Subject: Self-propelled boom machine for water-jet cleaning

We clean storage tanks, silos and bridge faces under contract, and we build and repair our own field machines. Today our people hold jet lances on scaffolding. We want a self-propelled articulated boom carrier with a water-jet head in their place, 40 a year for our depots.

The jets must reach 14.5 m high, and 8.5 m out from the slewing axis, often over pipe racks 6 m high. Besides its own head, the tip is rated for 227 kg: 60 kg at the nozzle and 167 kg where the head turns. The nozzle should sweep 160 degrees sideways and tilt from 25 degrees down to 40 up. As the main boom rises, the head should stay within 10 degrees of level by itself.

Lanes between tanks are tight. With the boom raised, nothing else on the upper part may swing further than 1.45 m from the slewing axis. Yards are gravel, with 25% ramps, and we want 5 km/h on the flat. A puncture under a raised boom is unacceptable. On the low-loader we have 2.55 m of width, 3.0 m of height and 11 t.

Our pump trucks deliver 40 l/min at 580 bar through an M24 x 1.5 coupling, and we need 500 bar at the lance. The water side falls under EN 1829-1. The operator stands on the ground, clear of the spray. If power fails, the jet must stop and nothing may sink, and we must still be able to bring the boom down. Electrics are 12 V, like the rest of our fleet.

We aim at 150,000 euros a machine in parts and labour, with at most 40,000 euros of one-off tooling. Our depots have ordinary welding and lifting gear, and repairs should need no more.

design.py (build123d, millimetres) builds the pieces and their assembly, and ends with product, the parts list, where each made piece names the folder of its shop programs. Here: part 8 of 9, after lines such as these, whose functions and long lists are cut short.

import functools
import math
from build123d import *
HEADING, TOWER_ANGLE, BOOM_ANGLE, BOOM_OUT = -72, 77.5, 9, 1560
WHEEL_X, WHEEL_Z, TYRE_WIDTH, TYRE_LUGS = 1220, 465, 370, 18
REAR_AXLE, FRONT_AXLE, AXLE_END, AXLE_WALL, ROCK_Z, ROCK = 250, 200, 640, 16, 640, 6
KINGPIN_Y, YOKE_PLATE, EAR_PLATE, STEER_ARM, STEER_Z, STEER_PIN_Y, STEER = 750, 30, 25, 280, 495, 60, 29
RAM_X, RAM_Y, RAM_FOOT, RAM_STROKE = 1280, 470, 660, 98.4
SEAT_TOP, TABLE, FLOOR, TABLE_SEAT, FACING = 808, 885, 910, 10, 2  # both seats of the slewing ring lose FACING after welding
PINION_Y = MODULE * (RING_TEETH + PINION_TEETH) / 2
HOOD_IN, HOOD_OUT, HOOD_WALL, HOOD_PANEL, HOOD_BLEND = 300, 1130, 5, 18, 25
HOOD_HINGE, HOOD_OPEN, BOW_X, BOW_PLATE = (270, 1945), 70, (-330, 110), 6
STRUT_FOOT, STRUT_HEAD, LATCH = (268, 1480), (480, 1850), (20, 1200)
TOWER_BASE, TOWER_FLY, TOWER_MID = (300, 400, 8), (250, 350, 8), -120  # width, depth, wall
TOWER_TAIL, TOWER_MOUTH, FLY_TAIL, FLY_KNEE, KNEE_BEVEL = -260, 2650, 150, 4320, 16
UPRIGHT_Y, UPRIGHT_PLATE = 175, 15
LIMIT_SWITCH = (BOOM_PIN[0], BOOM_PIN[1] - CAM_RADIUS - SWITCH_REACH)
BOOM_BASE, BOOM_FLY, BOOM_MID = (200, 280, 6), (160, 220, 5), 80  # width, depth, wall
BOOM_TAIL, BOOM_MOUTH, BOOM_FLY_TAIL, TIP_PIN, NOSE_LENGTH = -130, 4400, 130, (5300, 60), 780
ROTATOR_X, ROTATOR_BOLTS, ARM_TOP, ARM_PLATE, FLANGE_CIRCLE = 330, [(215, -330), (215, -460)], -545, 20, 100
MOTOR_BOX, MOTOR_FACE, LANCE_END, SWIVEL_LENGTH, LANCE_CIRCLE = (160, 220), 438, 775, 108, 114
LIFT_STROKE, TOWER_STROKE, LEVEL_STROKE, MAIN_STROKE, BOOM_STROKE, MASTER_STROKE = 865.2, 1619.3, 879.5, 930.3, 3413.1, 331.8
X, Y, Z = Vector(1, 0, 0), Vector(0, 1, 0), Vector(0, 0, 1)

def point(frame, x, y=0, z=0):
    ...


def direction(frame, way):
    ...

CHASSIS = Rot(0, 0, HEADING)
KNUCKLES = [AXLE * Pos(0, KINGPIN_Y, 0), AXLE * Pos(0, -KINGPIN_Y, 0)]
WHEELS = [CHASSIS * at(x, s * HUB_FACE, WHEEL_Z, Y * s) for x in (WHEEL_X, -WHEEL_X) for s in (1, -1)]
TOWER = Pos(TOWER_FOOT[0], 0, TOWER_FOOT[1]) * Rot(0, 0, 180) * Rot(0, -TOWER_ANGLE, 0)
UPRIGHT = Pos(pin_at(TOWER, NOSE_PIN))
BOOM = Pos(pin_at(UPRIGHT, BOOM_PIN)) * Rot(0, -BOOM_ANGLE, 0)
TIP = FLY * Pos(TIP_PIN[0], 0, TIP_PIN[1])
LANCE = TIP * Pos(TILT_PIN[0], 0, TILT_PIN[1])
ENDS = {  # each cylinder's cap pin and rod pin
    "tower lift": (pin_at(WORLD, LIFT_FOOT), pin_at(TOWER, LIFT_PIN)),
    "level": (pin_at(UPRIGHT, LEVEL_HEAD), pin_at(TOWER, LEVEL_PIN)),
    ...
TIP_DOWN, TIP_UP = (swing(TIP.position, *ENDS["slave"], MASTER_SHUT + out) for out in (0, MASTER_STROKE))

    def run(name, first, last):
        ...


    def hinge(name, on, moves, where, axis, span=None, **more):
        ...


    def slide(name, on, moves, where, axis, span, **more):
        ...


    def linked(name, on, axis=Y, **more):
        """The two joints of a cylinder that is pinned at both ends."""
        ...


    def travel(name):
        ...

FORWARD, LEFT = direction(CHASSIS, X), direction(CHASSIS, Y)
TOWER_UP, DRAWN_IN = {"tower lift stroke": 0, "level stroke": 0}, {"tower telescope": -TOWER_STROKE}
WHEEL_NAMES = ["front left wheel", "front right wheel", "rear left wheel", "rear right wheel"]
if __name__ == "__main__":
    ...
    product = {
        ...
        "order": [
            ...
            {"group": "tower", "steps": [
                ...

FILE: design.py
                {"group": "tower narrow pad 2 with inserts", "steps": [
                    {"put": ["Tower narrow pad-2"]}, {"put": ["Insert-3", "Insert-4"], "from": [0, -1, 0], "travel": 30},
                ]},
                {"put": ["@tower narrow pad 2 with inserts"], "from": [0, -1, 0], "travel": 15}, {"put": ["Tower narrow shim-3"], "from": [0, 1, 0], "travel": 15},
                {"group": "tower narrow pad 3 with inserts", "steps": [
                    {"put": ["Tower narrow pad-3"]}, {"put": ["Insert-5", "Insert-6"], "from": [0, 1, 0], "travel": 30},
                ]},
                {"put": ["@tower narrow pad 3 with inserts"], "from": [0, 1, 0], "travel": 15}, {"put": ["Tower narrow shim-4"], "from": [0, 1, 0], "travel": 15},
                {"group": "tower narrow pad 4 with inserts", "steps": [
                    {"put": ["Tower narrow pad-4"]}, {"put": ["Insert-7", "Insert-8"], "from": [0, 1, 0], "travel": 30},
                ]},
                {"put": ["@tower narrow pad 4 with inserts"], "from": [0, 1, 0], "travel": 15},
                {"put": ["Bolt M12x20-3"], "path": [[-22.45, 0, -4.98], [-558.06, 0, 2517.27]]},
                {"put": ["Bolt M12x20-4"], "path": [[-22.45, 0, -4.98], [-540.75, 0, 2439.16]]},
                {"put": ["Bolt M12x20-5"], "path": [[22.45, 0, 4.98], [-558.06, 0, 2517.27]]}, {"put": ["Bolt M12x20-6"], "path": [[22.45, 0, 4.98], [-540.75, 0, 2439.16]]},
                {"put": ["Bolt M8x20-1"], "path": [[0, 23, 0], [-558.06, 0, 2517.27]]}, {"put": ["Bolt M8x20-2"], "path": [[0, 23, 0], [-540.75, 0, 2439.16]]},
                {"put": ["Bolt M8x20-3"], "path": [[0, 23, 0], [-558.06, 0, 2517.27]]}, {"put": ["Bolt M8x20-4"], "path": [[0, 23, 0], [-540.75, 0, 2439.16]]},
                {"put": ["Bolt M8x20-5"], "path": [[0, -23, 0], [-558.06, 0, 2517.27]]}, {"put": ["Bolt M8x20-6"], "path": [[0, -23, 0], [-540.75, 0, 2439.16]]},
                {"put": ["Bolt M8x20-7"], "path": [[0, -23, 0], [-558.06, 0, 2517.27]]}, {"put": ["Bolt M8x20-8"], "path": [[0, -23, 0], [-540.75, 0, 2439.16]]},
                {"group": "tower telescope cylinder", "steps": [
                    {"group": "tower telescope barrel", "steps": [
                        {"put": ["Tower telescope barrel-1"]}, {"put": ["Tower steady-1"], "from": [0.2164, 0, -0.9763], "travel": 225},
                        {"put": ["Telescope cap-1"], "from": [-0.2164, 0, 0.9763], "travel": 15}, {"put": ["Telescope eye-1"], "from": [0, 1, 0], "travel": 74},
                        {"put": ["Telescope head ring-1"], "from": [0.2164, 0, -0.9763], "travel": 25},
                    ]},
                    {"put": ["@tower telescope barrel"]}, {"put": ["Bush 40x50-1"], "from": [0, 1, 0], "travel": 55},
                    {"group": "tower telescope piston and rod", "steps": [
                        {"group": "tower telescope rod", "steps": [
                            {"put": ["Tower telescope rod-1"]}, {"put": ["Telescope eye-2"], "from": [0, -1, 0], "travel": 55},
                        ]},
                        {"put": ["@tower telescope rod"]}, {"put": ["Bush 40x50-2"], "from": [0, -1, 0], "travel": 55},
                        {"group": "tower telescope head", "steps": [
                            {"put": ["Telescope head-1"]}, {"put": ["Back-up ring 80.2-1"], "from": [-0.2164, 0, 0.9763], "travel": 45},
                            {"put": ["O-ring 72.2x5-1"], "from": [-0.2164, 0, 0.9763], "travel": 45},
                            {"put": ["Rod seal 50.8-1"], "from": [0.2164, 0, -0.9763], "travel": 45}, {"put": ["Rod wear ring 50.8-1"], "in_place": "wound"},
                            {"put": ["Wiper 50.8-1"], "from": [0.2164, 0, -0.9763], "travel": 15},
                        ]},
                        {"put": ["@tower telescope head"], "from": [-0.2164, 0, 0.9763], "travel": 97},
                        {"group": "tower telescope piston", "steps": [
                            {"put": ["Telescope piston-1"]}, {"put": ["Piston seal 76.2-1"], "from": [0.2164, 0, -0.9763], "travel": 35},
                            {"put": ["Piston wear ring 76.2-1", "Piston wear ring 76.2-2"], "in_place": "wound"},
                            {"put": ["O-ring 48.8x5-1"], "from": [0.2164, 0, -0.9763], "travel": 16},
                        ]},
                        {"put": ["@tower telescope piston"], "from": [-0.2164, 0, 0.9763], "travel": 25},
                        {"put": ["Screw M16x60-1"], "from": [-0.2164, 0, 0.9763], "travel": 65},
                    ]},
                    {"put": ["@tower telescope piston and rod"], "from": [0.2164, 0, -0.9763], "travel": 121},
                    {"put": ["Screw M8x35-1"], "path": [[8.22, 0, -37.1], [-14.64, 0, -3.25]]}, {"put": ["Screw M8x35-2"], "from": [0.2164, 0, -0.9763], "travel": 40},
                    {"put": ["Screw M8x35-3"], "path": [[8.22, 0, -37.1], [14.64, 0, 3.25]]}, {"put": ["Screw M8x35-4"], "path": [[8.22, 0, -37.1], [14.64, 0, 3.25]]},
                    {"put": ["Screw M8x35-5"], "from": [0.2164, 0, -0.9763], "travel": 40}, {"put": ["Screw M8x35-6"], "path": [[8.22, 0, -37.1], [-14.64, 0, -3.25]]},
                    {"put": ["Bonded seal M20-3"], "from": [-0.9763, 0, -0.2164], "travel": 45}, {"put": ["Bonded seal M20-4"], "from": [0.9763, 0, 0.2164], "travel": 45},
                    {"put": ["Holding valve-3"], "from": [-0.9763, 0, -0.2164], "travel": 50}, {"put": ["Holding valve-4"], "from": [0.9763, 0, 0.2164], "travel": 20},
                ]},
                {"put": ["@tower telescope cylinder"], "from": [0.2164, 0, -0.9763], "travel": 1647}, {"put": ["Grooved pin 40x250-1"], "from": [0, -1, 0], "travel": 262},
                {"put": ["Circlip 40-5"], "from": [0, -1, 0], "travel": 15}, {"put": ["Circlip 40-6"], "from": [0, -1, 0], "travel": 264},
                {"group": "tower base with bushes", "steps": [
                    {"group": "tower base", "steps": [
                        {"put": ["Tower base-1"]}, {"put": ["Boss 100x65x398-1"], "from": [0, -1, 0], "travel": 354},
                        {"put": ["Boss 70x40x124-1"], "from": [0, -1, 0], "travel": 129}, {"put": ["Boss 70x40x124-2"], "from": [0, 1, 0], "travel": 129},
                        {"put": ["Tower collar-1"], "from": [-0.2164, 0, 0.9763], "travel": 25}, {"put": ["Lift cheek-1"], "from": [0, 1, 0], "travel": 15},
                        {"put": ["Lift cheek-2"], "from": [0, -1, 0], "travel": 15}, {"put": ["Boss 100x60x109-1"], "from": [-0.2164, 0, 0.9763], "travel": 205},
                        {"put": ["Boss 100x60x109-2"], "from": [-0.2164, 0, 0.9763], "travel": 205}, {"put": ["Tower tray-1"], "from": [0.2164, 0, -0.9763], "travel": 2745},
                    ]},
                    {"put": ["@tower base"]}, {"put": ["Bush 60x60-5"], "from": [0, -1, 0], "travel": 65}, {"put": ["Bush 60x60-6"], "from": [0, 1, 0], "travel": 65},
                ]},
                {"put": ["@tower base with bushes"], "from": [0.2164, 0, -0.9763], "travel": 2897}, {"put": ["Grooved pin 40x300-1"], "from": [0, -1, 0], "travel": 312},
                {"put": ["Circlip 40-7"], "from": [0, -1, 0], "travel": 15}, {"put": ["Circlip 40-8"], "from": [0, -1, 0], "travel": 314},
                {"put": ["Tower sensor-1"], "from": [0.2164, 0, -0.9763], "travel": 195}, {"put": ["Bolt M8x20-9", "Bolt M8x20-10"], "from": [0, -1, 0], "travel": 25},
                {"put": ["Tower broad shim-3"], "from": [-0.2164, 0, 0.9763], "travel": 160},
                {"group": "tower broad pad 3 with inserts", "steps": [
                    {"put": ["Tower broad pad-3"]}, {"put": ["Broad insert-5", "Broad insert-6"], "from": [-0.9763, 0, -0.2164], "travel": 30},
                ]},
                {"put": ["@tower broad pad 3 with inserts"], "from": [-0.2164, 0, 0.9763], "travel": 160},
                {"put": ["Tower broad shim-4"], "path": [[-189.93, 0, 856.71], [0, 230, 0]]},
                {"group": "tower broad pad 4 with inserts", "steps": [
                    {"put": ["Tower broad pad-4"]}, {"put": ["Broad insert-7", "Broad insert-8"], "from": [0.9763, 0, 0.2164], "travel": 30},
                ]},
                {"put": ["@tower broad pad 4 with inserts"], "path": [[-189.93, 0, 856.71], [0, 230, 0]]},
                {"put": ["Tower narrow shim-5"], "path": [[-220.86, 0, 996.22], [-14.64, 0, -3.25]]},
                {"group": "tower narrow pad 5 with inserts", "steps": [
                    {"put": ["Tower narrow pad-5"]}, {"put": ["Insert-9", "Insert-10"], "from": [0, 1, 0], "travel": 30},
                ]},
                {"put": ["@tower narrow pad 5 with inserts"], "path": [[-220.86, 0, 996.22], [-14.64, 0, -3.25]]},
                {"put": ["Tower narrow shim-6"], "path": [[-28.79, 0, 129.85], [-372.34, 0, 0]]},
                {"group": "tower narrow pad 6 with inserts", "steps": [
                    {"put": ["Tower narrow pad-6"]}, {"put": ["Insert-11", "Insert-12"], "from": [0, 1, 0], "travel": 30},
                ]},
                {"put": ["@tower narrow pad 6 with inserts"], "path": [[-28.79, 0, 129.85], [-372.34, 0, 0]]},
                {"put": ["Tower narrow shim-7"], "from": [-0.2164, 0, 0.9763], "travel": 160},
                {"group": "tower narrow pad 7 with inserts", "steps": [
                    {"put": ["Tower narrow pad-7"]}, {"put": ["Insert-13", "Insert-14"], "from": [0, -1, 0], "travel": 30},
                ]},
                {"put": ["@tower narrow pad 7 with inserts"], "from": [-0.2164, 0, 0.9763], "travel": 160},
                {"put": ["Tower narrow shim-8"], "from": [-0.2164, 0, 0.9763], "travel": 160},
                {"group": "tower narrow pad 8 with inserts", "steps": [
                    {"put": ["Tower narrow pad-8"]}, {"put": ["Insert-15", "Insert-16"], "from": [0, -1, 0], "travel": 30},
                ]},
                {"put": ["@tower narrow pad 8 with inserts"], "from": [-0.2164, 0, 0.9763], "travel": 160},
                {"put": ["Bolt M12x20-7", "Bolt M12x20-8"], "from": [0.9763, 0, 0.2164], "travel": 25},
                {"put": ["Bolt M12x20-9", "Bolt M12x20-10"], "from": [-0.9763, 0, -0.2164], "travel": 25},
                {"put": [*run("Bolt M8x20", 11, 14)], "from": [0, -1, 0], "travel": 43}, {"put": [*run("Bolt M8x20", 15, 18)], "from": [0, 1, 0], "travel": 43},
            ]},
            {"put": ["@tower"], "from": [-0.2164, 0, 0.9763], "travel": 2132}, {"put": ["Pin 60x440-1"], "from": [0, -1, 0], "travel": 527},
            {"put": ["Keeper-3"], "from": [1, 0, 0], "travel": 363}, {"put": ["Bolt M10x20-3"], "path": [[0, -23, 0], [15, 0, 0]]},
            {"put": ["Pin 60x330-1"], "from": [0, -1, 0], "travel": 337}, {"put": ["Keeper-4"], "path": [[105.44, 0, 23.38], [0, -15, 0]]},
            {"put": ["Bolt M10x20-4"], "from": [0, -1, 0], "travel": 25},
            {"group": "level cylinder", "steps": [
                {"group": "level barrel", "steps": [
                    {"put": ["Level barrel-1"]}, {"put": ["Level cap-1"], "from": [-0.222, 0, 0.9751], "travel": 15},
                    {"put": ["Level eye-1"], "from": [0, 1, 0], "travel": 133}, {"put": ["Level head ring-1"], "from": [0.222, 0, -0.9751], "travel": 25},
                ]},
                {"put": ["@level barrel"]}, {"put": ["Bush 60x80-3"], "from": [0, 1, 0], "travel": 85},
                {"group": "level piston and rod", "steps": [
                    {"group": "level rod", "steps": [
                        {"put": ["Level rod-1"]}, {"put": ["Level eye-2"], "from": [0, -1, 0], "travel": 82},
                    ]},
                    {"put": ["@level rod"]}, {"put": ["Bush 60x80-4"], "from": [0, -1, 0], "travel": 85},
                    {"group": "level head", "steps": [
                        {"put": ["Level head-1"]}, {"put": ["Back-up ring 156.4-1"], "from": [-0.222, 0, 0.9751], "travel": 45},
                        {"put": ["O-ring 148.4x5-1"], "from": [-0.222, 0, 0.9751], "travel": 45}, {"put": ["Rod seal 76.2-1"], "from": [0.222, 0, -0.9751], "travel": 45},
                        {"put": ["Rod wear ring 76.2-1"], "in_place": "wound"}, {"put": ["Wiper 76.2-1"], "from": [0.222, 0, -0.9751], "travel": 15},
                    ]},
                    {"put": ["@level head"], "from": [-0.222, 0, 0.9751], "travel": 137},
                    {"group": "level piston", "steps": [
                        {"put": ["Level piston-1"]}, {"put": ["Piston seal 152.4-1"], "from": [0.222, 0, -0.9751], "travel": 50},
                        {"put": ["Piston wear ring 152.4-1", "Piston wear ring 152.4-2"], "in_place": "wound"},
                        {"put": ["O-ring 74.2x5-1"], "from": [0.222, 0, -0.9751], "travel": 46},
                    ]},
                    {"put": ["@level piston"], "from": [-0.222, 0, 0.9751], "travel": 55}, {"put": ["Piston screw-2"], "from": [-0.222, 0, 0.9751], "travel": 80},
                ]},
                {"put": ["@level piston and rod"], "from": [0.222, 0, -0.9751], "travel": 167},
                {"put": [*run("Screw M12x50", 1, 10)], "from": [0.222, 0, -0.9751], "travel": 55},
                {"put": ["Bonded seal M20-5", "Bonded seal-2"], "from": [-0.9751, 0, -0.222], "travel": 45},
                {"put": ["Holding valve-5"], "from": [-0.9751, 0, -0.222], "travel": 50}, {"put": ["Bonded seal M20-6"], "from": [0, 1, 0], "travel": 45},
                {"put": ["Trim valve-1"], "from": [0, 1, 0], "travel": 20}, {"put": ["Port fitting-1"], "from": [-0.9751, 0, -0.222], "travel": 20},
            ]},
            {"put": ["@level cylinder"], "from": [-0.222, 0, 0.9751], "travel": 1830}, {"put": ["Grooved pin 60x250-1"], "from": [0, -1, 0], "travel": 262},
            {"put": ["Circlip 60-1"], "from": [0, -1, 0], "travel": 15}, {"put": ["Circlip 60-2"], "from": [0, -1, 0], "travel": 265},
            {"group": "upright", "steps": [
                {"put": ["Upright side-1"]}, {"put": ["Boss 100x60x134-1"], "from": [0, 1, 0], "travel": 15}, {"put": ["Boss 90x50x144-1"], "from": [0, 1, 0], "travel": 15},
                {"put": ["Boss 80x30x154-1"], "from": [0, 1, 0], "travel": 15}, {"put": ["Foot web-1", "Foot web-2"], "from": [0, 1, 0], "travel": 160},
                {"put": ["Upright back-1"], "from": [-1, 0, 0], "travel": 25}, {"put": ["Upright web-1"], "from": [0, 0, 1], "travel": 619},
                {"put": ["Upright side-2"], "from": [0, 1, 0], "travel": 15}, {"put": ["Boss 100x60x134-2"], "from": [1, 0, 0], "travel": 263},
                {"put": ["Boss 90x50x144-2"], "from": [1, 0, 0], "travel": 128}, {"put": ["Boss 80x30x154-2"], "from": [0.7071, 0, 0.7071], "travel": 640},
            ]},
            {"put": ["@upright"], "from": [0, 0, 1], "travel": 737}, {"put": ["Bolt M10x25-1"], "from": [-1, 0, 0], "travel": 30},
            {"put": ["Cable clip-1"], "path": [[25, 0, 0], [0, 0, -150], [-80, 0, 0]]}, {"put": ["Nut M10-1"], "path": [[25, 0, 0], [0, 0, -150], [-80, 0, 0]]},
            {"put": ["Pin 60x380-1"], "from": [0, -1, 0], "travel": 387}, {"put": ["Keeper-5"], "from": [0, 0, 1], "travel": 1657},
            {"put": ["Bolt M10x20-5"], "from": [0, -1, 0], "travel": 25}, {"put": ["Pin 60x380-2"], "from": [0, -1, 0], "travel": 387},
            {"put": ["Keeper-6"], "from": [-1, 0, 0], "travel": 461}, {"put": ["Bolt M10x20-6"], "from": [0, -1, 0], "travel": 25},
            {"put": ["Hose bar-1"], "path": [[0, 0, 761.43], [15, 0, 0]]}, {"put": ["Hose bar-2"], "from": [0, 0, 1], "travel": 15},
            {"put": ["Bolt M10x30-13"], "from": [0, 1, 0], "travel": 35}, {"put": ["Bolt M10x30-14"], "from": [0, -1, 0], "travel": 35},
            {"put": ["Bolt M10x30-15"], "from": [0, 1, 0], "travel": 35}, {"put": ["Bolt M10x30-16"], "from": [0, -1, 0], "travel": 35},
            {"put": ["Upright sensor-1"], "from": [0, 0, 1], "travel": 620}, {"put": ["Screw M6x12-1", "Screw M6x12-2"], "from": [0, 0, 1], "travel": 630},
            {"put": ["Limit switch-1", "Switch plunger-1"], "from": [-1, 0, 0], "travel": 218},
            {"put": ["Limit switch-2", "Switch plunger-2"], "from": [1, 0, 0], "travel": 458}, {"put": ["Screw M5x30-1"], "path": [[0, -33, 0], [15, 0, 0]]},
            {"put": ["Screw M5x30-2"], "path": [[0, 33, 0], [15, 0, 0]]}, {"put": ["Screw M5x30-3"], "path": [[0, -33, 0], [15, 0, 0]]},
            {"put": ["Screw M5x30-4"], "path": [[0, 33, 0], [15, 0, 0]]},
            {"group": "main lift cylinder", "steps": [
                {"group": "main lift barrel", "steps": [
                    {"put": ["Main lift barrel-1"]}, {"put": ["Main lift cap-1"], "from": [-0.8333, 0, -0.5528], "travel": 15},
                    {"put": ["Main lift eye-1"], "from": [0, 1, 0], "travel": 95}, {"put": ["Main lift head ring-1"], "from": [0.8333, 0, 0.5528], "travel": 25},
                ]},
                {"put": ["@main lift barrel"]}, {"put": ["Bush 50x60-1"], "from": [0, 1, 0], "travel": 95},
                {"group": "main lift piston and rod", "steps": [
                    {"group": "main lift rod", "steps": [
                        {"put": ["Main lift rod-1"]}, {"put": ["Main lift eye-2"], "from": [0, -1, 0], "travel": 66},
                    ]},
                    {"put": ["@main lift rod"]}, {"put": ["Bush 50x60-2"], "from": [0, -1, 0], "travel": 65},
                    {"group": "main lift head", "steps": [
                        {"put": ["Main lift head-1"]}, {"put": ["Back-up ring 105.6-1"], "from": [-0.8333, 0, -0.5528], "travel": 45},
                        {"put": ["O-ring 97.6x5-1"], "from": [-0.8333, 0, -0.5528], "travel": 45}, {"put": ["Rod seal 63.5-2"], "from": [0.8333, 0, 0.5528], "travel": 45},
                        {"put": ["Rod wear ring 63.5-2"], "in_place": "wound"}, {"put": ["Wiper 63.5-2"], "from": [0.8333, 0, 0.5528], "travel": 15},
                    ]},
                    {"put": ["@main lift head"], "from": [-0.8333, 0, -0.5528], "travel": 839},
                    {"group": "main lift piston", "steps": [
                        {"put": ["Main lift piston-1"]}, {"put": ["Piston seal 101.6-1"], "from": [0.8333, 0, 0.5528], "travel": 40},
                        {"put": ["Piston wear ring 101.6-1", "Piston wear ring 101.6-2"], "in_place": "wound"},
                        {"put": ["O-ring 61.5x5-2"], "from": [0.8333, 0, 0.5528], "travel": 26},
                    ]},
                    {"put": ["@main lift piston"], "from": [-0.8333, 0, -0.5528], "travel": 35}, {"put": ["Screw M20x60-1"], "from": [-0.8333, 0, -0.5528], "travel": 65},
                ]},
                {"put": ["@main lift piston and rod"], "from": [0.8333, 0, 0.5528], "travel": 864},
                {"put": [*run("Screw M12x45", 1, 6)], "from": [0.8333, 0, 0.5528], "travel": 50},
                {"put": ["Bonded seal M20-7", "Bonded seal-3"], "from": [-0.5528, 0, 0.8333], "travel": 45},
                {"put": ["Holding valve-6"], "from": [-0.5528, 0, 0.8333], "travel": 50}, {"put": ["Port fitting-2"], "from": [-0.5528, 0, 0.8333], "travel": 20},
            ]},
            {"put": ["@main lift cylinder"], "from": [0.8333, 0, 0.5528], "travel": 101}, {"put": ["Pin 50x380-1"], "from": [0, -1, 0], "travel": 387},
            {"put": ["Keeper-7"], "from": [-0.7071, 0, 0.7071], "travel": 875}, {"put": ["Bolt M10x20-7"], "from": [0, -1, 0], "travel": 25},
            {"put": ["Master barrel-1", "Master rod-1"], "from": [0.226, 0, 0.9741], "travel": 80}, {"put": ["Pin 30x380-1"], "from": [0, -1, 0], "travel": 387},
            {"put": ["Keeper-8"], "from": [-1, 0, 0], "travel": 336}, {"put": ["Bolt M10x20-8"], "from": [0, -1, 0], "travel": 25},
            {"group": "main boom", "steps": [
                {"group": "boom fly", "steps": [
                    {"put": ["Boom fly-1"]}, {"put": ["Boss 60x40x54-1"], "from": [0, 1, 0], "travel": 59}, {"put": ["Boss 60x40x54-2"], "from": [0, -1, 0], "travel": 59},
                    {"put": ["Tip side-1"], "from": [0, -1, 0], "travel": 15}, {"put": ["Tip side-2"], "from": [0, 1, 0], "travel": 15},
                    {"put": ["Boss 56x30x59-1"], "from": [0.9877, 0, 0.1564], "travel": 802}, {"put": ["Boss 56x30x59-2"], "from": [0.9877, 0, 0.1564], "travel": 802},
                    {"put": ["Tip top-1"], "from": [-0.1564, 0, 0.9877], "travel": 15}, {"put": ["Boss 70x45x180-1"], "from": [0, 1, 0], "travel": 185},
                    {"put": ["Guide block-1"], "from": [0, 1, 0], "travel": 15}, {"put": ["Guide tube-1"], "from": [-0.1564, 0, 0.9877], "travel": 65},
                ]},
                {"put": ["@boom fly"]}, {"put": ["Bush 40x50-3"], "from": [0, 1, 0], "travel": 55}, {"put": ["Bush 40x50-4"], "from": [0, -1, 0], "travel": 55},
                {"put": ["Boom broad shim-1"], "from": [-0.1564, 0, 0.9877], "travel": 15},
                {"group": "boom broad pad 1 with inserts", "steps": [
                    {"put": ["Boom broad pad-1"]}, {"put": ["Broad insert-9", "Broad insert-10"], "from": [-0.1564, 0, 0.9877], "travel": 30},
                ]},
                {"put": ["@boom broad pad 1 with inserts"], "from": [-0.1564, 0, 0.9877], "travel": 15},
                {"put": ["Boom broad shim-2"], "from": [0.1564, 0, -0.9877], "travel": 15},
                {"group": "boom broad pad 2 with inserts", "steps": [
                    {"put": ["Boom broad pad-2"]}, {"put": ["Broad insert-11", "Broad insert-12"], "from": [0.1564, 0, -0.9877], "travel": 30},
                ]},
                {"put": ["@boom broad pad 2 with inserts"], "from": [0.1564, 0, -0.9877], "travel": 15}, {"put": ["Boom narrow shim-1"], "from": [0, 1, 0], "travel": 15},
                {"group": "boom narrow pad 1 with inserts", "steps": [
                    {"put": ["Boom narrow pad-1"]}, {"put": ["Insert-17", "Insert-18"], "from": [0, 1, 0], "travel": 30},
                ]},
                {"put": ["@boom narrow pad 1 with inserts"], "from": [0, 1, 0], "travel": 15}, {"put": ["Boom narrow shim-2"], "from": [0, 1, 0], "travel": 15},
                {"group": "boom narrow pad 2 with inserts", "steps": [
                    {"put": ["Boom narrow pad-2"]}, {"put": ["Insert-19", "Insert-20"], "from": [0, 1, 0], "travel": 30},
                ]},
                {"put": ["@boom narrow pad 2 with inserts"], "from": [0, 1, 0], "travel": 15}, {"put": ["Boom narrow shim-3"], "from": [0, -1, 0], "travel": 15},
                {"group": "boom narrow pad 3 with inserts", "steps": [
                    {"put": ["Boom narrow pad-3"]}, {"put": ["Insert-21", "Insert-22"], "from": [0, -1, 0], "travel": 30},
                ]},
                {"put": ["@boom narrow pad 3 with inserts"], "from": [0, -1, 0], "travel": 15}, {"put": ["Boom narrow shim-4"], "from": [0, -1, 0], "travel": 15},
                {"group": "boom narrow pad 4 with inserts", "steps": [
                    {"put": ["Boom narrow pad-4"]}, {"put": ["Insert-23", "Insert-24"], "from": [0, -1, 0], "travel": 30},
                ]},
                {"put": ["@boom narrow pad 4 with inserts"], "from": [0, -1, 0], "travel": 15},
                {"put": ["Bolt M12x20-11"], "path": [[3.6, 0, -22.72], [4313.73, 0, 683.23]]}, {"put": ["Bolt M12x20-12"], "path": [[3.6, 0, -22.72], [4234.72, 0, 670.71]]},
                {"put": ["Bolt M12x20-13"], "path": [[-3.6, 0, 22.72], [4313.73, 0, 683.23]]}, {"put": ["Bolt M12x20-14"], "path": [[-3.6, 0, 22.72], [4234.72, 0, 670.71]]},
                {"put": ["Bolt M8x16-1"], "path": [[0, -19, 0], [4313.73, 0, 683.23]]}, {"put": ["Bolt M8x16-2"], "path": [[0, -19, 0], [4234.72, 0, 670.71]]},
                {"put": ["Bolt M8x16-3"], "path": [[0, -19, 0], [4313.73, 0, 683.23]]}, {"put": ["Bolt M8x16-4"], "path": [[0, -19, 0], [4234.72, 0, 670.71]]},
                {"put": ["Bolt M8x16-5"], "path": [[0, 19, 0], [4313.73, 0, 683.23]]}, {"put": ["Bolt M8x16-6"], "path": [[0, 19, 0], [4234.72, 0, 670.71]]},
                {"put": ["Bolt M8x16-7"], "path": [[0, 19, 0], [4313.73, 0, 683.23]]}, {"put": ["Bolt M8x16-8"], "path": [[0, 19, 0], [4234.72, 0, 670.71]]},
                {"group": "main telescope cylinder", "steps": [
                    {"group": "main telescope barrel", "steps": [
                        {"put": ["Main telescope barrel-1"]}, {"put": ["Barrel steady-2"], "from": [-0.9877, 0, -0.1564], "travel": 865},
                        {"put": ["Barrel steady-1"], "from": [-0.9877, 0, -0.1564], "travel": 225}, {"put": ["Telescope cap-2"], "from": [0.9877, 0, 0.1564], "travel": 15},
                        {"put": ["Telescope eye-3"], "from": [0, -1, 0], "travel": 74}, {"put": ["Telescope head ring-2"], "from": [-0.9877, 0, -0.1564], "travel": 25},
                    ]},
                    {"put": ["@main telescope barrel"]}, {"put": ["Bush 40x50-5"], "from": [0, -1, 0], "travel": 55},
                    {"group": "main telescope piston and rod", "steps": [
                        {"group": "main telescope rod", "steps": [
                            {"put": ["Main telescope rod-1"]}, {"put": ["Telescope eye-4"], "from": [0, 1, 0], "travel": 55},
                        ]},
                        {"put": ["@main telescope rod"]}, {"put": ["Bush 40x50-6"], "from": [0, 1, 0], "travel": 55},
                        {"group": "main telescope head", "steps": [
                            {"put": ["Telescope head-2"]}, {"put": ["Back-up ring 80.2-2"], "from": [0.9877, 0, 0.1564], "travel": 45},
                            {"put": ["O-ring 72.2x5-2"], "from": [0.9877, 0, 0.1564], "travel": 45},
                            {"put": ["Rod seal 50.8-2"], "from": [-0.9877, 0, -0.1564], "travel": 45}, {"put": ["Rod wear ring 50.8-2"], "in_place": "wound"},
                            {"put": ["Wiper 50.8-2"], "from": [-0.9877, 0, -0.1564], "travel": 15},
                        ]},
                        {"put": ["@main telescope head"], "from": [0.9877, 0, 0.1564], "travel": 1950},
                        {"group": "main telescope piston", "steps": [
                            {"put": ["Telescope piston-2"]}, {"put": ["Piston seal 76.2-2"], "from": [-0.9877, 0, -0.1564], "travel": 35},
                            {"put": ["Piston wear ring 76.2-3", "Piston wear ring 76.2-4"], "in_place": "wound"},
                            {"put": ["O-ring 48.8x5-2"], "from": [-0.9877, 0, -0.1564], "travel": 16},
                        ]},
                        {"put": ["@main telescope piston"], "from": [0.9877, 0, 0.1564], "travel": 25},
                        {"put": ["Screw M16x60-2"], "from": [0.9877, 0, 0.1564], "travel": 65},
                    ]},
                    {"put": ["@main telescope piston and rod"], "from": [-0.9877, 0, -0.1564], "travel": 1974},
                    {"put": ["Screw M8x35-7"], "path": [[-37.53, 0, -5.94], [2.35, 0, -14.82]]}, {"put": ["Screw M8x35-8"], "from": [-0.9877, 0, -0.1564], "travel": 40},
                    {"put": ["Screw M8x35-9"], "path": [[-37.53, 0, -5.94], [-2.35, 0, 14.82]]},
                    {"put": ["Screw M8x35-10"], "path": [[-37.53, 0, -5.94], [-2.35, 0, 14.82]]}, {"put": ["Screw M8x35-11"], "from": [-0.9877, 0, -0.1564], "travel": 40},
                    {"put": ["Screw M8x35-12"], "path": [[-37.53, 0, -5.94], [2.35, 0, -14.82]]},

                    {"put": ["Bonded seal M20-8", "Bonded seal M20-9"], "from": [0.1564, 0, -0.9877], "travel": 45},
                    {"put": ["Holding valve-7"], "from": [0.1564, 0, -0.9877], "travel": 50}, {"put": ["Holding valve-8"], "from": [0.1564, 0, -0.9877], "travel": 20},
                ]},
                {"put": ["@main telescope cylinder"], "from": [-0.9877, 0, -0.1564], "travel": 3617}, {"put": ["Grooved pin 40x160-1"], "from": [0, -1, 0], "travel": 172},
                {"put": ["Circlip 40-9"], "from": [0, -1, 0], "travel": 15}, {"put": ["Circlip 40-10"], "from": [0, -1, 0], "travel": 174},
                {"group": "boom base with bushes", "steps": [
                    {"group": "boom base", "steps": [
                        {"put": ["Boom base-1"]}, {"put": ["Boss 90x65x348-1"], "from": [0, 1, 0], "travel": 279},
                        {"put": ["Switch cam-1"], "from": [0, -1, 0], "travel": 19}, {"put": ["Switch cam-2"], "from": [0, 1, 0], "travel": 19},
                        {"put": ["Boss 70x40x74-1"], "from": [0, 1, 0], "travel": 149}, {"put": ["Boss 70x40x74-2"], "from": [0, -1, 0], "travel": 149},
                        {"put": ["Boom collar-1"], "from": [0.9877, 0, 0.1564], "travel": 25}, {"put": ["Boom doubler-1"], "from": [0.1564, 0, -0.9877], "travel": 15},
                        {"put": ["Main lug-1"], "from": [0, -1, 0], "travel": 72}, {"put": ["Main lug-2"], "from": [0, 1, 0], "travel": 72},
                        {"put": ["Master doubler-1"], "from": [0.1564, 0, -0.9877], "travel": 15},
                        {"put": ["Master lug-1"], "from": [0, -1, 0], "travel": 84}, {"put": ["Master lug-2"], "from": [0, 1, 0], "travel": 84},
                        {"put": ["Boom tray-1"], "from": [0, 1, 0], "travel": 15}, {"put": ["Long hanger-1"], "from": [0.1564, 0, -0.9877], "travel": 15},
                        {"put": ["Short hanger-1"], "from": [0, -1, 0], "travel": 35},
                    ]},
                    {"put": ["@boom base"]}, {"put": ["Bush 60x60-7"], "from": [0, 1, 0], "travel": 65}, {"put": ["Bush 60x60-8"], "from": [0, -1, 0], "travel": 65},
                ]},
                {"put": ["@boom base with bushes"], "from": [-0.9877, 0, -0.1564], "travel": 4516}, {"put": ["Grooved pin 40x200-1"], "from": [0, -1, 0], "travel": 212},
                {"put": ["Circlip 40-11"], "from": [0, -1, 0], "travel": 15}, {"put": ["Circlip 40-12"], "from": [0, -1, 0], "travel": 214},
                {"put": ["Boom broad shim-3"], "from": [0.9877, 0, 0.1564], "travel": 160},
                {"group": "boom broad pad 3 with inserts", "steps": [
                    {"put": ["Boom broad pad-3"]}, {"put": ["Broad insert-13", "Broad insert-14"], "from": [0.1564, 0, -0.9877], "travel": 30},
                ]},
                {"put": ["@boom broad pad 3 with inserts"], "from": [0.9877, 0, 0.1564], "travel": 160},
                {"put": ["Boom broad shim-4"], "from": [0.9877, 0, 0.1564], "travel": 160},
                {"group": "boom broad pad 4 with inserts", "steps": [
                    {"put": ["Boom broad pad-4"]}, {"put": ["Broad insert-15", "Broad insert-16"], "from": [-0.1564, 0, 0.9877], "travel": 30},
                ]},
                {"put": ["@boom broad pad 4 with inserts"], "from": [0.9877, 0, 0.1564], "travel": 160},
                {"put": ["Boom narrow shim-5"], "path": [[131.36, 0, 20.81], [0, 0, 244.38]]},
                {"group": "boom narrow pad 5 with inserts", "steps": [
                    {"put": ["Boom narrow pad-5"]}, {"put": ["Insert-25", "Insert-26"], "from": [0, -1, 0], "travel": 30},
                ]},
                {"put": ["@boom narrow pad 5 with inserts"], "path": [[131.36, 0, 20.81], [0, 0, 244.38]]},
                {"put": ["Boom narrow shim-6"], "path": [[795.29, 0, 125.96], [2.35, 0, -14.82]]},
                {"group": "boom narrow pad 6 with inserts", "steps": [
                    {"put": ["Boom narrow pad-6"]}, {"put": ["Insert-27", "Insert-28"], "from": [0, -1, 0], "travel": 30},
                ]},
                {"put": ["@boom narrow pad 6 with inserts"], "path": [[795.29, 0, 125.96], [2.35, 0, -14.82]]},
                {"put": ["Boom narrow shim-7"], "path": [[131.36, 0, 20.81], [0, 0, 244.38]]},
                {"group": "boom narrow pad 7 with inserts", "steps": [
                    {"put": ["Boom narrow pad-7"]}, {"put": ["Insert-29", "Insert-30"], "from": [0, 1, 0], "travel": 30},
                ]},
                {"put": ["@boom narrow pad 7 with inserts"], "path": [[131.36, 0, 20.81], [0, 0, 244.38]]},
                {"put": ["Boom narrow shim-8"], "path": [[795.29, 0, 125.96], [-2.35, 0, 14.82]]},
                {"group": "boom narrow pad 8 with inserts", "steps": [
                    {"put": ["Boom narrow pad-8"]}, {"put": ["Insert-31", "Insert-32"], "from": [0, 1, 0], "travel": 30},
                ]},
                {"put": ["@boom narrow pad 8 with inserts"], "path": [[795.29, 0, 125.96], [-2.35, 0, 14.82]]},
                {"put": ["Bolt M12x20-15", "Bolt M12x20-16"], "from": [-0.1564, 0, 0.9877], "travel": 25},
                {"put": ["Bolt M12x20-17", "Bolt M12x20-18"], "from": [0.1564, 0, -0.9877], "travel": 25},
                {"put": ["Bolt M8x16-9", "Bolt M8x16-10"], "from": [0, 1, 0], "travel": 131}, {"put": ["Bolt M8x16-11"], "path": [[0, 19, 0], [-14.82, 0, -2.35]]},
                {"put": ["Bolt M8x16-12"], "path": [[0, 19, 0], [-2.35, 0, 14.82]]}, {"put": [*run("Bolt M8x16", 13, 16)], "from": [0, -1, 0], "travel": 29},
            ]},
            {"put": ["@main boom"], "from": [-0.1564, 0, 0.9877], "travel": 462}, {"put": ["Pin 60x380-3"], "from": [0, -1, 0], "travel": 387},
            {"put": ["Keeper-9"], "path": [[0, 0, -108], [450.93, 0, 0]]}, {"put": ["Bolt M10x20-9"], "from": [0, -1, 0], "travel": 25},
            {"put": ["Pin 50x106-1"], "from": [0, -1, 0], "travel": 160}, {"put": ["Keeper-10"], "from": [0.9877, 0, 0.1564], "travel": 213},
            {"put": ["Bolt M10x20-10"], "from": [0, -1, 0], "travel": 62}, {"put": ["Pin 30x72-1"], "path": [[0, 99, 0], [-244.63, 0, -38.75]]},
            {"put": ["Keeper-11"], "path": [[106.67, 0, 16.89], [0, -159, 0]]}, {"put": ["Bolt M10x20-11"], "from": [0, -1, 0], "travel": 169},
            {"group": "slave cylinder", "steps": [
                {"put": ["Master barrel-2", "Master rod-2"]}, {"put": ["Bonded seal M20-10", "Bonded seal M20-11"], "from": [0.165, 0, 0.9863], "travel": 15},
                {"put": ["Holding valve-9", "Holding valve-10"], "from": [0.165, 0, 0.9863], "travel": 20},
            ]},
            {"put": ["@slave cylinder"], "from": [-0.1473, 0, -0.9891], "travel": 220}, {"put": ["Pin 30x180-1"], "from": [0, -1, 0], "travel": 187},
            {"put": ["Keeper-12"], "path": [[-106.67, 0, -16.89], [17.98, 0, -113.55]]}, {"put": ["Bolt M10x20-12"], "from": [0, -1, 0], "travel": 25},
            {"put": ["Hose clamp-1"], "from": [0, -1, 0], "travel": 15}, {"put": ["Bolt M10x60-1", "Bolt M10x60-2"], "from": [0, -1, 0], "travel": 65},
            {"group": "tip bracket", "steps": [
                {"put": ["Tip cheek-1"]}, {"put": ["Boss 56x30x70-1"], "from": [0, 1, 0], "travel": 15}, {"put": ["Shelf-1"], "from": [-0.1564, 0, 0.9877], "travel": 235},
                {"put": ["Tip cheek-2"], "from": [0, 1, 0], "travel": 15}, {"put": ["Boss 56x30x70-2"], "from": [0.9877, 0, 0.1564], "travel": 371},
                {"put": ["Cowl post-1"], "from": [0, 1, 0], "travel": 15}, {"put": ["Cowl post-2"], "from": [0, -1, 0], "travel": 15},
                {"put": ["Cowl post-3"], "from": [0, 1, 0], "travel": 15}, {"put": ["Cowl post-4"], "from": [0, -1, 0], "travel": 15},
                {"put": ["Tail box-1"], "from": [-0.1564, 0, 0.9877], "travel": 455}, {"put": ["Tail cap-1"], "from": [-0.9877, 0, -0.1564], "travel": 15},
            ]},
            {"put": ["@tip bracket"], "from": [0.9877, 0, 0.1564], "travel": 667}, {"put": ["Pin 40x206-1"], "from": [0, 1, 0], "travel": 213},
            {"put": ["Keeper-13"], "from": [0.1564, 0, -0.9877], "travel": 543}, {"put": ["Bolt M10x20-13"], "from": [0, 1, 0], "travel": 25},
            {"put": ["Pin 30x206-1"], "from": [0, 1, 0], "travel": 213}, {"put": ["Keeper-14"], "path": [[-16.89, 0, 106.67], [0, 15, 0]]},
            {"put": ["Bolt M10x20-14"], "from": [0, 1, 0], "travel": 25}, {"put": ["Dump valve-1"], "path": [[-3.13, 0, 19.75], [222.23, 0, 35.2]]},
            {"put": ["Bolt M8x20-19", "Bolt M8x20-20"], "from": [0.1564, 0, -0.9877], "travel": 25}, {"put": ["Manifold-1"], "from": [-0.1564, 0, 0.9877], "travel": 230},
            {"put": ["Screw M8x25-1", "Screw M8x25-2"], "from": [0.1564, 0, -0.9877], "travel": 380},
            {"put": ["Rotator housing-1", "Rotator shaft-1"], "from": [0.9877, 0, 0.1564], "travel": 15}, {"put": ["Bolt M16x40-9"], "from": [0, 1, 0], "travel": 45},
            {"put": ["Bolt M16x40-10"], "from": [0, -1, 0], "travel": 45}, {"put": ["Bolt M16x40-11"], "from": [0, 1, 0], "travel": 45},
            {"put": ["Bolt M16x40-12"], "from": [0, -1, 0], "travel": 45}, {"put": ["Bonded seal-4"], "from": [0, 1, 0], "travel": 80},
            {"put": ["Bonded seal-5"], "from": [0, -1, 0], "travel": 230}, {"put": ["Port fitting-3"], "from": [0, 1, 0], "travel": 90},
            {"put": ["Port fitting-4"], "from": [0, -1, 0], "travel": 240}, {"put": [*run("Board spacer", 1, 4)], "from": [-0.1564, 0, 0.9877], "travel": 15},
            {"put": ["Driver board-1"], "from": [-0.1564, 0, 0.9877], "travel": 15}, {"put": [*run("Screw M3x6", 1, 4)], "from": [-0.1564, 0, 0.9877], "travel": 15},
            {"put": ["Cover gasket-1"], "from": [-0.1564, 0, 0.9877], "travel": 150},
            {"group": "board cover", "steps": [
                {"put": ["Board cover-1"]}, {"put": [*run("Gland", 1, 4)], "from": [-0.1564, 0, 0.9877], "travel": 15},
                {"put": [*run("Gland nut", 1, 4)], "from": [0.1564, 0, -0.9877], "travel": 60},
            ]},
            {"put": ["@board cover"], "from": [-0.1564, 0, 0.9877], "travel": 150}, {"put": [*run("Screw M5x16", 1, 6)], "from": [-0.1564, 0, 0.9877], "travel": 170},
            {"group": "cowl", "steps": [
                {"put": ["Cowl roof-1"]}, {"put": ["Cowl side-1"], "from": [0, -1, 0], "travel": 15}, {"put": ["Cowl side-2"], "from": [0, 1, 0], "travel": 15},
            ]},
            {"put": ["@cowl"], "from": [-0.1564, 0, 0.9877], "travel": 394}, {"put": ["Bolt M8x16-17"], "from": [0, 1, 0], "travel": 21},
            {"put": ["Bolt M8x16-18"], "from": [0, -1, 0], "travel": 21}, {"put": ["Bolt M8x16-19"], "from": [0, 1, 0], "travel": 21},
            {"put": ["Bolt M8x16-20"], "from": [0, -1, 0], "travel": 21},
            {"group": "support arm", "steps": [
                {"put": ["Support arm-1"]}, {"put": ["Pedestal-1"], "from": [-0.9877, 0, -0.1564], "travel": 547},
                {"put": ["Pedestal top-1"], "from": [-0.1564, 0, 0.9877], "travel": 15}, {"put": ["Guard-1"], "from": [0, -1, 0], "travel": 167},
            ]},
            {"put": ["@support arm"], "from": [0.1564, 0, -0.9877], "travel": 400}, {"put": [*run("Screw M10x35", 4, 9)], "from": [0.1564, 0, -0.9877], "travel": 40},
            {"put": ["Tilt housing-1", "Tilt shaft-1"], "from": [0.9877, 0, 0.1564], "travel": 145},
            {"put": [*run("Screw M10x25", 1, 4)], "from": [0.1564, 0, -0.9877], "travel": 30},
            {"group": "lance", "steps": [
                {"group": "lance frame", "steps": [
                    {"put": ["Motor box-1"]}, {"put": ["Motor plate-1"], "from": [0.9877, 0, 0.1564], "travel": 15},
                    {"put": ["Lance arm-1"], "from": [0, 1, 0], "travel": 15}, {"put": ["Lance tube-1"], "from": [0.9877, 0, 0.1564], "travel": 15},
                    {"put": ["Lance flange-1"], "from": [0.9877, 0, 0.1564], "travel": 15},
                ]},
                {"put": ["@lance frame"]}, {"put": ["Spin motor-1", "Spin shaft-1"], "from": [-0.9877, 0, -0.1564], "travel": 340},
                {"put": ["Screw M12x30-1", "Screw M12x30-2"], "from": [-0.9877, 0, -0.1564], "travel": 297},
                {"group": "water swivel", "steps": [
                    {"put": ["Swivel housing-1", "Swivel rotor-1"]}, {"put": ["Nozzle shaft-1"], "from": [-0.9877, 0, -0.1564], "travel": 45},
                    {"put": ["Set screw M8x10-2"], "from": [-0.1564, 0, 0.9877], "travel": 65},
                ]},
                {"put": ["@water swivel"], "from": [0.9877, 0, 0.1564], "travel": 325}, {"put": [*run("Screw M8x30", 1, 4)], "from": [0.9877, 0, 0.1564], "travel": 150},
                {"put": ["Set screw M8x10-1"], "from": [-0.1564, 0, 0.9877], "travel": 63}, {"put": ["Bonded seal-6"], "from": [0.1564, 0, -0.9877], "travel": 30},
                {"put": ["Water fitting-2"], "from": [0.1564, 0, -0.9877], "travel": 41}, {"put": ["Back-up ring 14-1"], "from": [0.9877, 0, 0.1564], "travel": 15},
                {"put": ["O-ring 10.5x2-1"], "from": [0.9877, 0, 0.1564], "travel": 15}, {"put": ["Nozzle head-1"], "from": [0.9877, 0, 0.1564], "travel": 55},
                {"put": ["Set screw M8x10-3"], "from": [-0.1564, 0, 0.9877], "travel": 65},
                {"put": ["Bonded seal M10-1", "Bonded seal M10-2"], "from": [0.9877, 0, 0.1564], "travel": 15},
                {"put": ["Jet-1", "Jet-2"], "from": [0.9877, 0, 0.1564], "travel": 15}, {"put": ["Taper plug-1"], "from": [0, 1, 0], "travel": 15},
                {"put": ["Taper plug-2"], "from": [0, -1, 0], "travel": 15}, {"put": ["Receiver-1"], "from": [-0.1564, 0, 0.9877], "travel": 15},
            ]},
            {"put": ["@lance"], "from": [0, 1, 0], "travel": 225}, {"put": [*run("Screw M10x30", 1, 6)], "from": [0, 1, 0], "travel": 35},
            {"put": ["Grommet 130-1"], "from": [0, 1, 0], "travel": 819}, {"put": ["Grommet 130-2"], "from": [0, -1, 0], "travel": 819},
            {"put": ["Grommet 140-1"], "from": [0, 1, 0], "travel": 15}, {"put": ["Grommet 140-2"], "from": [0, -1, 0], "travel": 15},
            {"group": "cooling pack", "steps": [
                {"put": ["Radiator-1"]}, {"put": ["Oil cooler-1"], "from": [-1, 0, 0], "travel": 15},
                {"put": [*run("Bolt M8x20", 21, 24)], "from": [-1, 0, 0], "travel": 85}, {"put": ["Air cleaner-1"], "from": [0, 0, 1], "travel": 30},
                {"put": ["Bolt M8x20-25", "Bolt M8x20-26"], "from": [0, 0, 1], "travel": 239},
            ]},
            {"put": ["@cooling pack"], "from": [1, 0, 0], "travel": 654}, {"put": ["Bolt M10x25-2"], "path": [[0, 0, 28], [44.24, 0, 0]]},
            {"put": ["Bolt M10x25-3"], "path": [[0, 0, 28], [44.24, 0, 0]]}, {"put": ["Intake stack-1"], "from": [0, 0, 1], "travel": 210},
            {"put": ["Precleaner-1"], "from": [0, 0, 1], "travel": 45}, {"put": ["Beacon-1"], "from": [-0.0297, -0.0513, 0.9982], "travel": 22},
            {"group": "baffle", "steps": [
                {"put": ["Baffle-1"]}, {"put": [*run("Weld nut", 3, 6)], "from": [-1, 0, 0], "travel": 15}, {"put": ["Outer shroud-1"], "from": [-1, 0, 0], "travel": 15},
                {"put": ["Inner shroud-1"], "from": [-1, 0, 0], "travel": 60},
            ]},
            {"put": ["@baffle"], "path": [[70, 0, 0], [0, -900, 0]]}, {"put": [*run("Bolt M8x16", 21, 25)], "from": [1, 0, 0], "travel": 20},
            {"put": ["Grommet 46-1", "Grommet 46-2", "Grommet 56-1", "Grommet 17-1"], "from": [1, 0, 0], "travel": 15},
            {"put": ["Fan ring-1"], "from": [1, 0, 0], "travel": 15}, {"put": ["Screw M8x30-7", "Screw M8x30-8"], "from": [1, 0, 0], "travel": 35},
            {"put": [*run("Engine mount", 1, 4)], "from": [0, 0, 1], "travel": 17},
            {"group": "power pack", "steps": [
                {"put": ["Engine-1"]}, {"put": ["Pumps-1"], "from": [1, 0, 0], "travel": 17},
                {"put": ["Screw M12x40-7", "Screw M12x40-8"], "from": [1, 0, 0], "travel": 329},
                {"group": "exhaust", "steps": [
                    {"put": ["Silencer-1"]}, {"put": ["Exhaust bellows-1"], "from": [1, 0, 0], "travel": 45},
                    {"group": "exhaust pipe", "steps": [
                        {"put": ["Exhaust pipe-1"]}, {"put": ["Pipe stay-1"], "from": [0, 0, -1], "travel": 15},
                    ]},
                    {"put": ["@exhaust pipe"], "from": [1, 0, 0], "travel": 45}, {"put": ["Exhaust lagging-1"], "in_place": "wound"},
                ]},
                {"put": ["@exhaust"], "from": [0, 0, 1], "travel": 260}, {"put": ["Bolt M10x25-4"], "from": [0, 0, 1], "travel": 202},
                {"put": ["Bolt M10x25-5"], "path": [[0, 0, 28], [269.24, 0, 0]]},
            ]},
            {"put": ["@power pack"], "path": [[0, 0, 428.03], [1425, 0, 0]]}, {"put": ["Fan ring-2"], "path": [[0, 0, 200], [30, 0, 0], [0, 0, 450]]},
            {"put": ["Screw M8x30-5", "Screw M8x30-6"], "from": [1, 0, 0], "travel": 35}, {"put": ["Nut M12-3"], "path": [[0, 0, 28], [585.39, 0, 0]]},
            {"put": ["Nut M12-4"], "from": [0, 0, 1], "travel": 596}, {"put": ["Nut M12-5"], "path": [[0, 0, 28], [185.39, 0, 0]]},
            {"put": ["Nut M12-6"], "from": [0, 0, 1], "travel": 991}, {"put": ["Heat shield-1"], "from": [0, 0, 1], "travel": 380},
            {"put": ["Bolt M8x16-26"], "path": [[0, -25, 0], [500, 0, 0]]}, {"put": ["Bolt M8x16-27"], "path": [[0, -25, 0], [500, 0, 0]]},
            {"put": ["Bolt M8x20-27"], "path": [[0, -25, 0], [500, 0, 0]]}, {"put": ["Bolt M8x20-28"], "path": [[0, -25, 0], [500, 0, 0]]},
            {"put": ["Nut M8-1"], "path": [[0, 15, 0], [0, 0, 400]]}, {"put": ["Nut M8-2"], "path": [[0, 15, 0], [0, 0, 400]]},
            {"put": ["Nut M8-3"], "path": [[0, 15, 0], [600, 0, 0]]}, {"put": ["Nut M8-4"], "path": [[0, 15, 0], [600, 0, 0]]},
            {"group": "oil tank with strainer", "steps": [
                {"group": "oil tank", "steps": [
                    {"put": ["Tank floor-1"]}, {"put": ["Tank half-1"], "from": [0, 0, 1], "travel": 15}, {"put": ["Tank half-2"], "from": [0, 0, 1], "travel": 745},
                    {"put": ["Tank socket-1"], "from": [0, -1, 0], "travel": 15}, {"put": ["Tank socket-2"], "from": [0, 1, 0], "travel": 15},
                    {"put": ["Tank lid-1"], "from": [0, 0, 1], "travel": 15},
                ]},
                {"put": ["@oil tank"]}, {"put": ["Suction strainer-1"], "from": [0, -1, 0], "travel": 95}, {"put": ["Drain plug-1"], "from": [0, 1, 0], "travel": 21},
            ]},
            {"put": ["@oil tank with strainer"], "from": [0, 0, 1], "travel": 15}, {"put": ["Adaptor M18-1"], "from": [0, 0, 1], "travel": 20},
            {"put": [*run("Bolt M10x16", 3, 6)], "from": [0, 0, 1], "travel": 21}, {"put": ["Return filter-1"], "from": [0, 0, 1], "travel": 305},
            {"put": ["Suction pipe-1"], "from": [0, 0, 1], "travel": 685}, {"put": ["Drain pipe-1"], "from": [0, 0, 1], "travel": 405}, {"put": ["Filler cap-1"], "from": [0, 0, 1], "travel": 335},
            {"group": "valve block", "steps": [
                {"put": ["Valve block-1"]}, {"put": ["Block plug-1"], "from": [-1, 0, 0], "travel": 17},
                {"put": ["Block plug-2", "Block plug-3"], "from": [1, 0, 0], "travel": 17}, {"put": ["Block plug-4"], "from": [0, 0, 1], "travel": 17},
                {"put": ["Taper plug-3", "Taper plug-5", "Taper plug-7", "Taper plug-9", "Taper plug-11", "Taper plug-13"], "from": [0, 0, -1], "travel": 15},
                {"put": ["Taper plug-4", "Taper plug-6", "Taper plug-8", "Taper plug-10", "Taper plug-12", "Taper plug-14"], "from": [0, 0, 1], "travel": 15},
                {"put": ["Taper plug-15", "Taper plug-16"], "from": [0, 1, 0], "travel": 15},
                {"put": ["Adaptor M12-3", "Adaptor M12-4", "Adaptor M12-9", "Adaptor M12-12", "Adaptor M12-13", "Adaptor M12-16", "Adaptor M12-17"], "from": [0, 0, 1], "travel": 20},
                {"put": ["Adaptor M12-1", "Adaptor M12-2", *run("Adaptor M12", 5, 8), "Adaptor M12-10", "Adaptor M12-11", "Adaptor M12-14", "Adaptor M12-15"], "from": [0, 0, -1], "travel": 20},
                {"put": ["Adaptor M18-2"], "from": [1, 0, 0], "travel": 20}, {"put": ["Adaptor M18-3", "Adaptor M18-4"], "from": [-1, 0, 0], "travel": 20},
                {"put": [*run("Cartridge valve", 1, 2), *run("Boom valve", 1, 5), "Level valve-1", "Release valve-1", "Release valve-2"], "from": [0, 1, 0], "travel": 81},
                {"put": ["Unloader valve-1"], "from": [0, 1, 0], "travel": 81}, {"put": ["Relief valve-1"], "from": [0, 1, 0], "travel": 81},
            ]},
            {"put": ["@valve block"], "from": [0, 1, 0], "travel": 15}, {"put": [*run("Screw M8x120", 1, 4)], "from": [0, 1, 0], "travel": 125},
            {"put": ["Nut M8-5"], "path": [[0, -28, 0], [15, 0, 0]]}, {"put": ["Nut M8-6"], "path": [[0, -28, 0], [15, 0, 0]]},
            {"put": ["Nut M8-7"], "path": [[0, -28, 0], [15, 0, 0]]}, {"put": ["Nut M8-8"], "path": [[0, -28, 0], [15, 0, 0]]},
            {"put": ["Battery-1"], "path": [[0, 0, 61.2], [15, 0, 0]]}, {"put": ["Terminal fuses-1"], "path": [[0, 0, 35], [15, 0, 0]]},
            {"put": ["Battery rod-1"], "path": [[0, 0, 23], [15, 0, 0]]}, {"put": ["Battery rod-2"], "from": [0, 0, 1], "travel": 23},
            {"put": ["Battery bar-1"], "path": [[0, 0, 67.67], [15, 0, 0]]}, {"put": ["Nut M8-9"], "path": [[0, 0, 28], [15, 0, 0]]},
            {"put": ["Nut M8-10"], "from": [0, 0, 1], "travel": 22}, {"put": ["Spare pump-1"], "from": [0, 0, 1], "travel": 15},
            {"put": ["Screw M8x20-1", "Screw M8x20-2"], "from": [0, 0, 1], "travel": 140}, {"put": ["Tilt sensor-1"], "from": [0, 0, 1], "travel": 15},
            {"put": ["Screw M6x16-1", "Screw M6x16-2"], "from": [0, 0, 1], "travel": 62}, {"put": ["Jump socket-1"], "from": [0, 0, 1], "travel": 15},
            {"put": ["Screw M6x16-3", "Screw M6x16-4"], "from": [0, 0, 1], "travel": 55}, {"put": [*run("Board spacer", 5, 12)], "from": [0, 1, 0], "travel": 195},
            {"put": ["Driver board-2"], "from": [0, 1, 0], "travel": 180}, {"put": ["Driver board-3"], "from": [0, 1, 0], "travel": 180},
            {"put": [*run("Screw M3x6", 5, 12)], "from": [0, 1, 0], "travel": 184}, {"put": ["Contactor-1"], "from": [0, 1, 0], "travel": 190},
            {"put": ["Screw M5x8-1", "Screw M5x8-2"], "from": [0, 1, 0], "travel": 195}, {"put": ["Gland-5"], "path": [[0, 0, -13], [15, 0, 0]]},
            {"put": ["Gland-6"], "path": [[0, 0, -13], [0, 15, 0]]}, {"put": ["Gland-7"], "path": [[0, 0, -13], [0, 15, 0]]},
            {"put": ["Gland-8"], "path": [[0, 0, -13], [0, 15, 0]]}, {"put": ["Gland-9"], "path": [[0, 0, -13], [0, 15, 0]]},
            {"put": ["Gland nut-5"], "path": [[0, 0, 13], [0, 122.5, 0]]}, {"put": ["Gland nut-6"], "path": [[0, 0, 13], [0, 122.5, 0]]},
            {"put": ["Gland nut-7"], "path": [[0, 0, 13], [0, 122.5, 0]]}, {"put": ["Gland nut-8"], "path": [[0, 0, 13], [0, 122.5, 0]]},
            {"put": ["Gland nut-9"], "path": [[0, 0, 13], [0, 122.5, 0]]}, {"put": [*run("Small gland", 1, 6)], "path": [[0, 0, -13], [0, 70, 0]]},
            {"put": [*run("Small gland nut", 1, 6)], "path": [[0, 0, 13], [0, 75, 0]]},
            {"group": "control panel", "steps": [
                {"put": ["Control panel-1"]}, {"put": [*run("Toggle switch", 1, 8)], "from": [0, 1, 0], "travel": 35},
                {"put": ["Stop button-1"], "from": [0, 1, 0], "travel": 53}, {"put": ["Key switch-1"], "from": [0, 1, 0], "travel": 53},
                {"put": ["Hour meter-1"], "from": [0, 1, 0], "travel": 43}, {"put": [*run("Panel nut M12", 1, 8)], "from": [0, -1, 0], "travel": 32},
                {"put": [*run("Panel nut M22", 1, 3)], "from": [0, -1, 0], "travel": 50},
            ]},
            {"put": ["@control panel"], "from": [0, 1, 0], "travel": 50}, {"put": [*run("Screw M6x12", 3, 6)], "from": [0, 1, 0], "travel": 17},
            {"group": "left hood", "steps": [
                {"put": ["Left hood-1"]},
                {"group": "left bow 1", "steps": [
                    {"put": ["Hood bow-1"]}, {"put": ["Bow foot-1"], "from": [0, 1, 0], "travel": 15},
                ]},
                {"put": ["@left bow 1"], "from": [0, -1, 0], "travel": 811},
                {"group": "left bow 2", "steps": [
                    {"put": ["Hood bow-2"]}, {"put": ["Bow foot-2"], "from": [0, 1, 0], "travel": 15},
                ]},
                {"put": ["@left bow 2"], "from": [0, -1, 0], "travel": 811},
                {"put": ["Gas spring barrel-1", "Gas spring rod-1"], "from": [0, -0.4971, -0.8677], "travel": 907},
                {"put": ["Clevis pin 12x17-1"], "path": [[-31.7, 0, 0], [0, -194.7, 0]]}, {"put": ["Circlip 12-1"], "from": [-1, 0, 0], "travel": 515},
            ]},
            {"put": ["@left hood"], "path": [[0, 296.03, 0], [1301.94, 0, 0]]}, {"put": ["Hood screw-1"], "from": [0, 1, 0], "travel": 41},
            {"put": ["Clevis pin 12x12.5-1"], "path": [[27.2, 0, 0], [0, -15, 0]]}, {"put": ["Clevis pin 12x12.5-2"], "path": [[-27.2, 0, 0], [0, 875, 0]]},
            {"put": ["Circlip 12-2"], "from": [1, 0, 0], "travel": 472}, {"put": ["Circlip 12-3"], "from": [-1, 0, 0], "travel": 1341},
            {"put": ["Clevis pin 12x17-2"], "path": [[-31.7, 0, 0], [0, 0, 15]]}, {"put": ["Circlip 12-4"], "from": [-1, 0, 0], "travel": 1345},
            {"group": "right hood", "steps": [
                {"put": ["Right hood-1"]},
                {"group": "right bow 1", "steps": [
                    {"put": ["Hood bow-3"]}, {"put": ["Bow foot-3"], "from": [0, -1, 0], "travel": 15},
                ]},
                {"put": ["@right bow 1"], "from": [0, 1, 0], "travel": 811},
                {"group": "right bow 2", "steps": [
                    {"put": ["Hood bow-4"]}, {"put": ["Bow foot-4"], "from": [0, -1, 0], "travel": 15},
                ]},
                {"put": ["@right bow 2"], "from": [0, 1, 0], "travel": 811},
                {"put": ["Gas spring barrel-2", "Gas spring rod-2"], "from": [0, 0.4971, -0.8677], "travel": 907},
                {"put": ["Clevis pin 12x17-3"], "path": [[-31.7, 0, 0], [0, 194.7, 0]]}, {"put": ["Circlip 12-5"], "from": [-1, 0, 0], "travel": 515},
            ]},
            {"put": ["@right hood"], "path": [[0, -150, 150], [0, -709, 0]]}, {"put": ["Hood screw-2"], "from": [0, -1, 0], "travel": 41},
            {"put": ["Clevis pin 12x12.5-3"], "path": [[27.2, 0, 0], [0, 0, 15]]}, {"put": ["Clevis pin 12x12.5-4"], "path": [[-27.2, 0, 0], [0, 1415, 0]]},
            {"put": ["Circlip 12-6"], "from": [1, 0, 0], "travel": 1001}, {"put": ["Circlip 12-7"], "from": [-1, 0, 0], "travel": 1341},
            {"put": ["Clevis pin 12x17-4"], "path": [[-31.7, 0, 0], [0, 0, 534.97]]}, {"put": ["Circlip 12-8"], "from": [-1, 0, 0], "travel": 1345},
        ],
        "joints": [
            hinge("axle rock", "chassis", "axle", point(CHASSIS, WHEEL_X, 0, ROCK_Z), FORWARD, [-ROCK, ROCK], holds_by="load"),  # the ground sets it, and the lockout rams then hold it with shut-in oil
            *[slide(f"{hand} lockout", "chassis", f"{hand} ram", point(CHASSIS, RAM_X, s * RAM_Y, RAM_FOOT), Z, [-RAM_STROKE / 2, RAM_STROKE / 2]) for hand, s in (("left", 1), ("right", -1))],
            hinge("steer", "axle", "left knuckle", KNUCKLES[0].position, Z, [-STEER, STEER]),
            hinge("right kingpin", "axle", "right knuckle", KNUCKLES[1].position, Z),
            hinge("tie rod pin", "left knuckle", "tie rod", ENDS["left steer"][1], Z),
            *linked("left steer", "axle", Z), *linked("right steer", "axle", Z),
            *[hinge(name, on, name, wheel.position, LEFT) for name, on, wheel in zip(WHEEL_NAMES, ("left knuckle", "right knuckle", "chassis", "chassis"), WHEELS)],
            hinge("slew", "chassis", "turntable", (0, 0, TABLE), Z),
            hinge("slew pinion", "turntable", "pinion", (0, PINION_Y, SEAT_TOP), Z),
            hinge("tower lift", "turntable", "tower", TOWER.position, Y),  # its cylinder swings it from 2.7 degrees below level to 77.5 above
            *linked("tower lift", "turntable", range=travel("tower lift"), after=DRAWN_IN),  # the controller lets the tower down only when it is drawn in, and out only when it is up
            slide("tower telescope", "tower", "tower fly", point(TOWER, TOWER_MOUTH, 0, TOWER_MID), direction(TOWER, X), [-TOWER_STROKE, 0]),
            hinge("upright level", "tower fly", "upright", UPRIGHT.position, -Y),  # through the same angle, so that the upright stays plumb
            *linked("level", "upright", range=travel("level")),
            hinge("main lift", "upright", "boom", BOOM.position, -Y),  # from 5.6 degrees below level to 75 above
            *linked("main lift", "upright", range=travel("main lift")), *linked("master", "upright"),
            *[slide(f"{hand} limit switch", "upright", f"{hand} plunger", point(UPRIGHT, LIMIT_SWITCH[0], s * (UPRIGHT_Y - 10), LIMIT_SWITCH[1]), Z, [-5, 1]) for hand, s in (("left", 1), ("right", -1))],
            slide("main telescope", "boom", "boom fly", point(BOOM, BOOM_MOUTH, 0, BOOM_MID), direction(BOOM, X), [-BOOM_OUT, BOOM_STROKE - BOOM_OUT]),
            hinge("tip level", "boom fly", "tip", TIP.position, -Y, [TIP_DOWN, TIP_UP]),
            *linked("slave", "boom fly"),
            hinge("rotator", "tip", "arm", point(TIP, ROTATOR_X, 0, ARM_TOP), direction(TIP, Z), [-90, 90]),
            hinge("lance tilt", "arm", "lance", LANCE.position, -Y, [-30, 45]),
            hinge("nozzle spin", "lance", "nozzle", point(LANCE, LANCE_END), direction(LANCE, X)),
            *[joint for hand, s in (("left", 1), ("right", -1)) for joint in (
                hinge(f"{hand} hood", "turntable", f"{hand} hood", (BOW_X[0], s * HOOD_HINGE[0], HOOD_HINGE[1]), X * s, [0, HOOD_OPEN], after={f"{hand} latch": 4320}, holds_by=[f"Gas spring barrel-{(3 - s) // 2}", f"Gas spring rod-{(3 - s) // 2}"]),
                {"name": f"{hand} latch", "type": "screw", "on": "turntable", "moves": f"{hand} latch", "at": (LATCH[0], s * HOOD_OUT, LATCH[1]), "axis": Y * s, "pitch": 1.25, "range": [0, 4320], "comes_out": True},
                *linked(f"{hand} strut", "turntable", X))],
        ],
        "loops": [
            {"between": ["tie rod", "right knuckle"], "at": ENDS["right steer"][1], "axis": Z},
            *[{"between": [f"{name} rod", body], "at": ENDS[name][1], "axis": axis} for name, body, axis in (
                ("left steer", "left knuckle", Z), ("right steer", "right knuckle", Z), ("tower lift", "tower", Y), ("level", "tower fly", Y), ("main lift", "boom", Y),
                ("master", "boom", Y), ("slave", "tip", Y), ("left strut", "left hood", X), ("right strut", "right hood", X))],
        ],
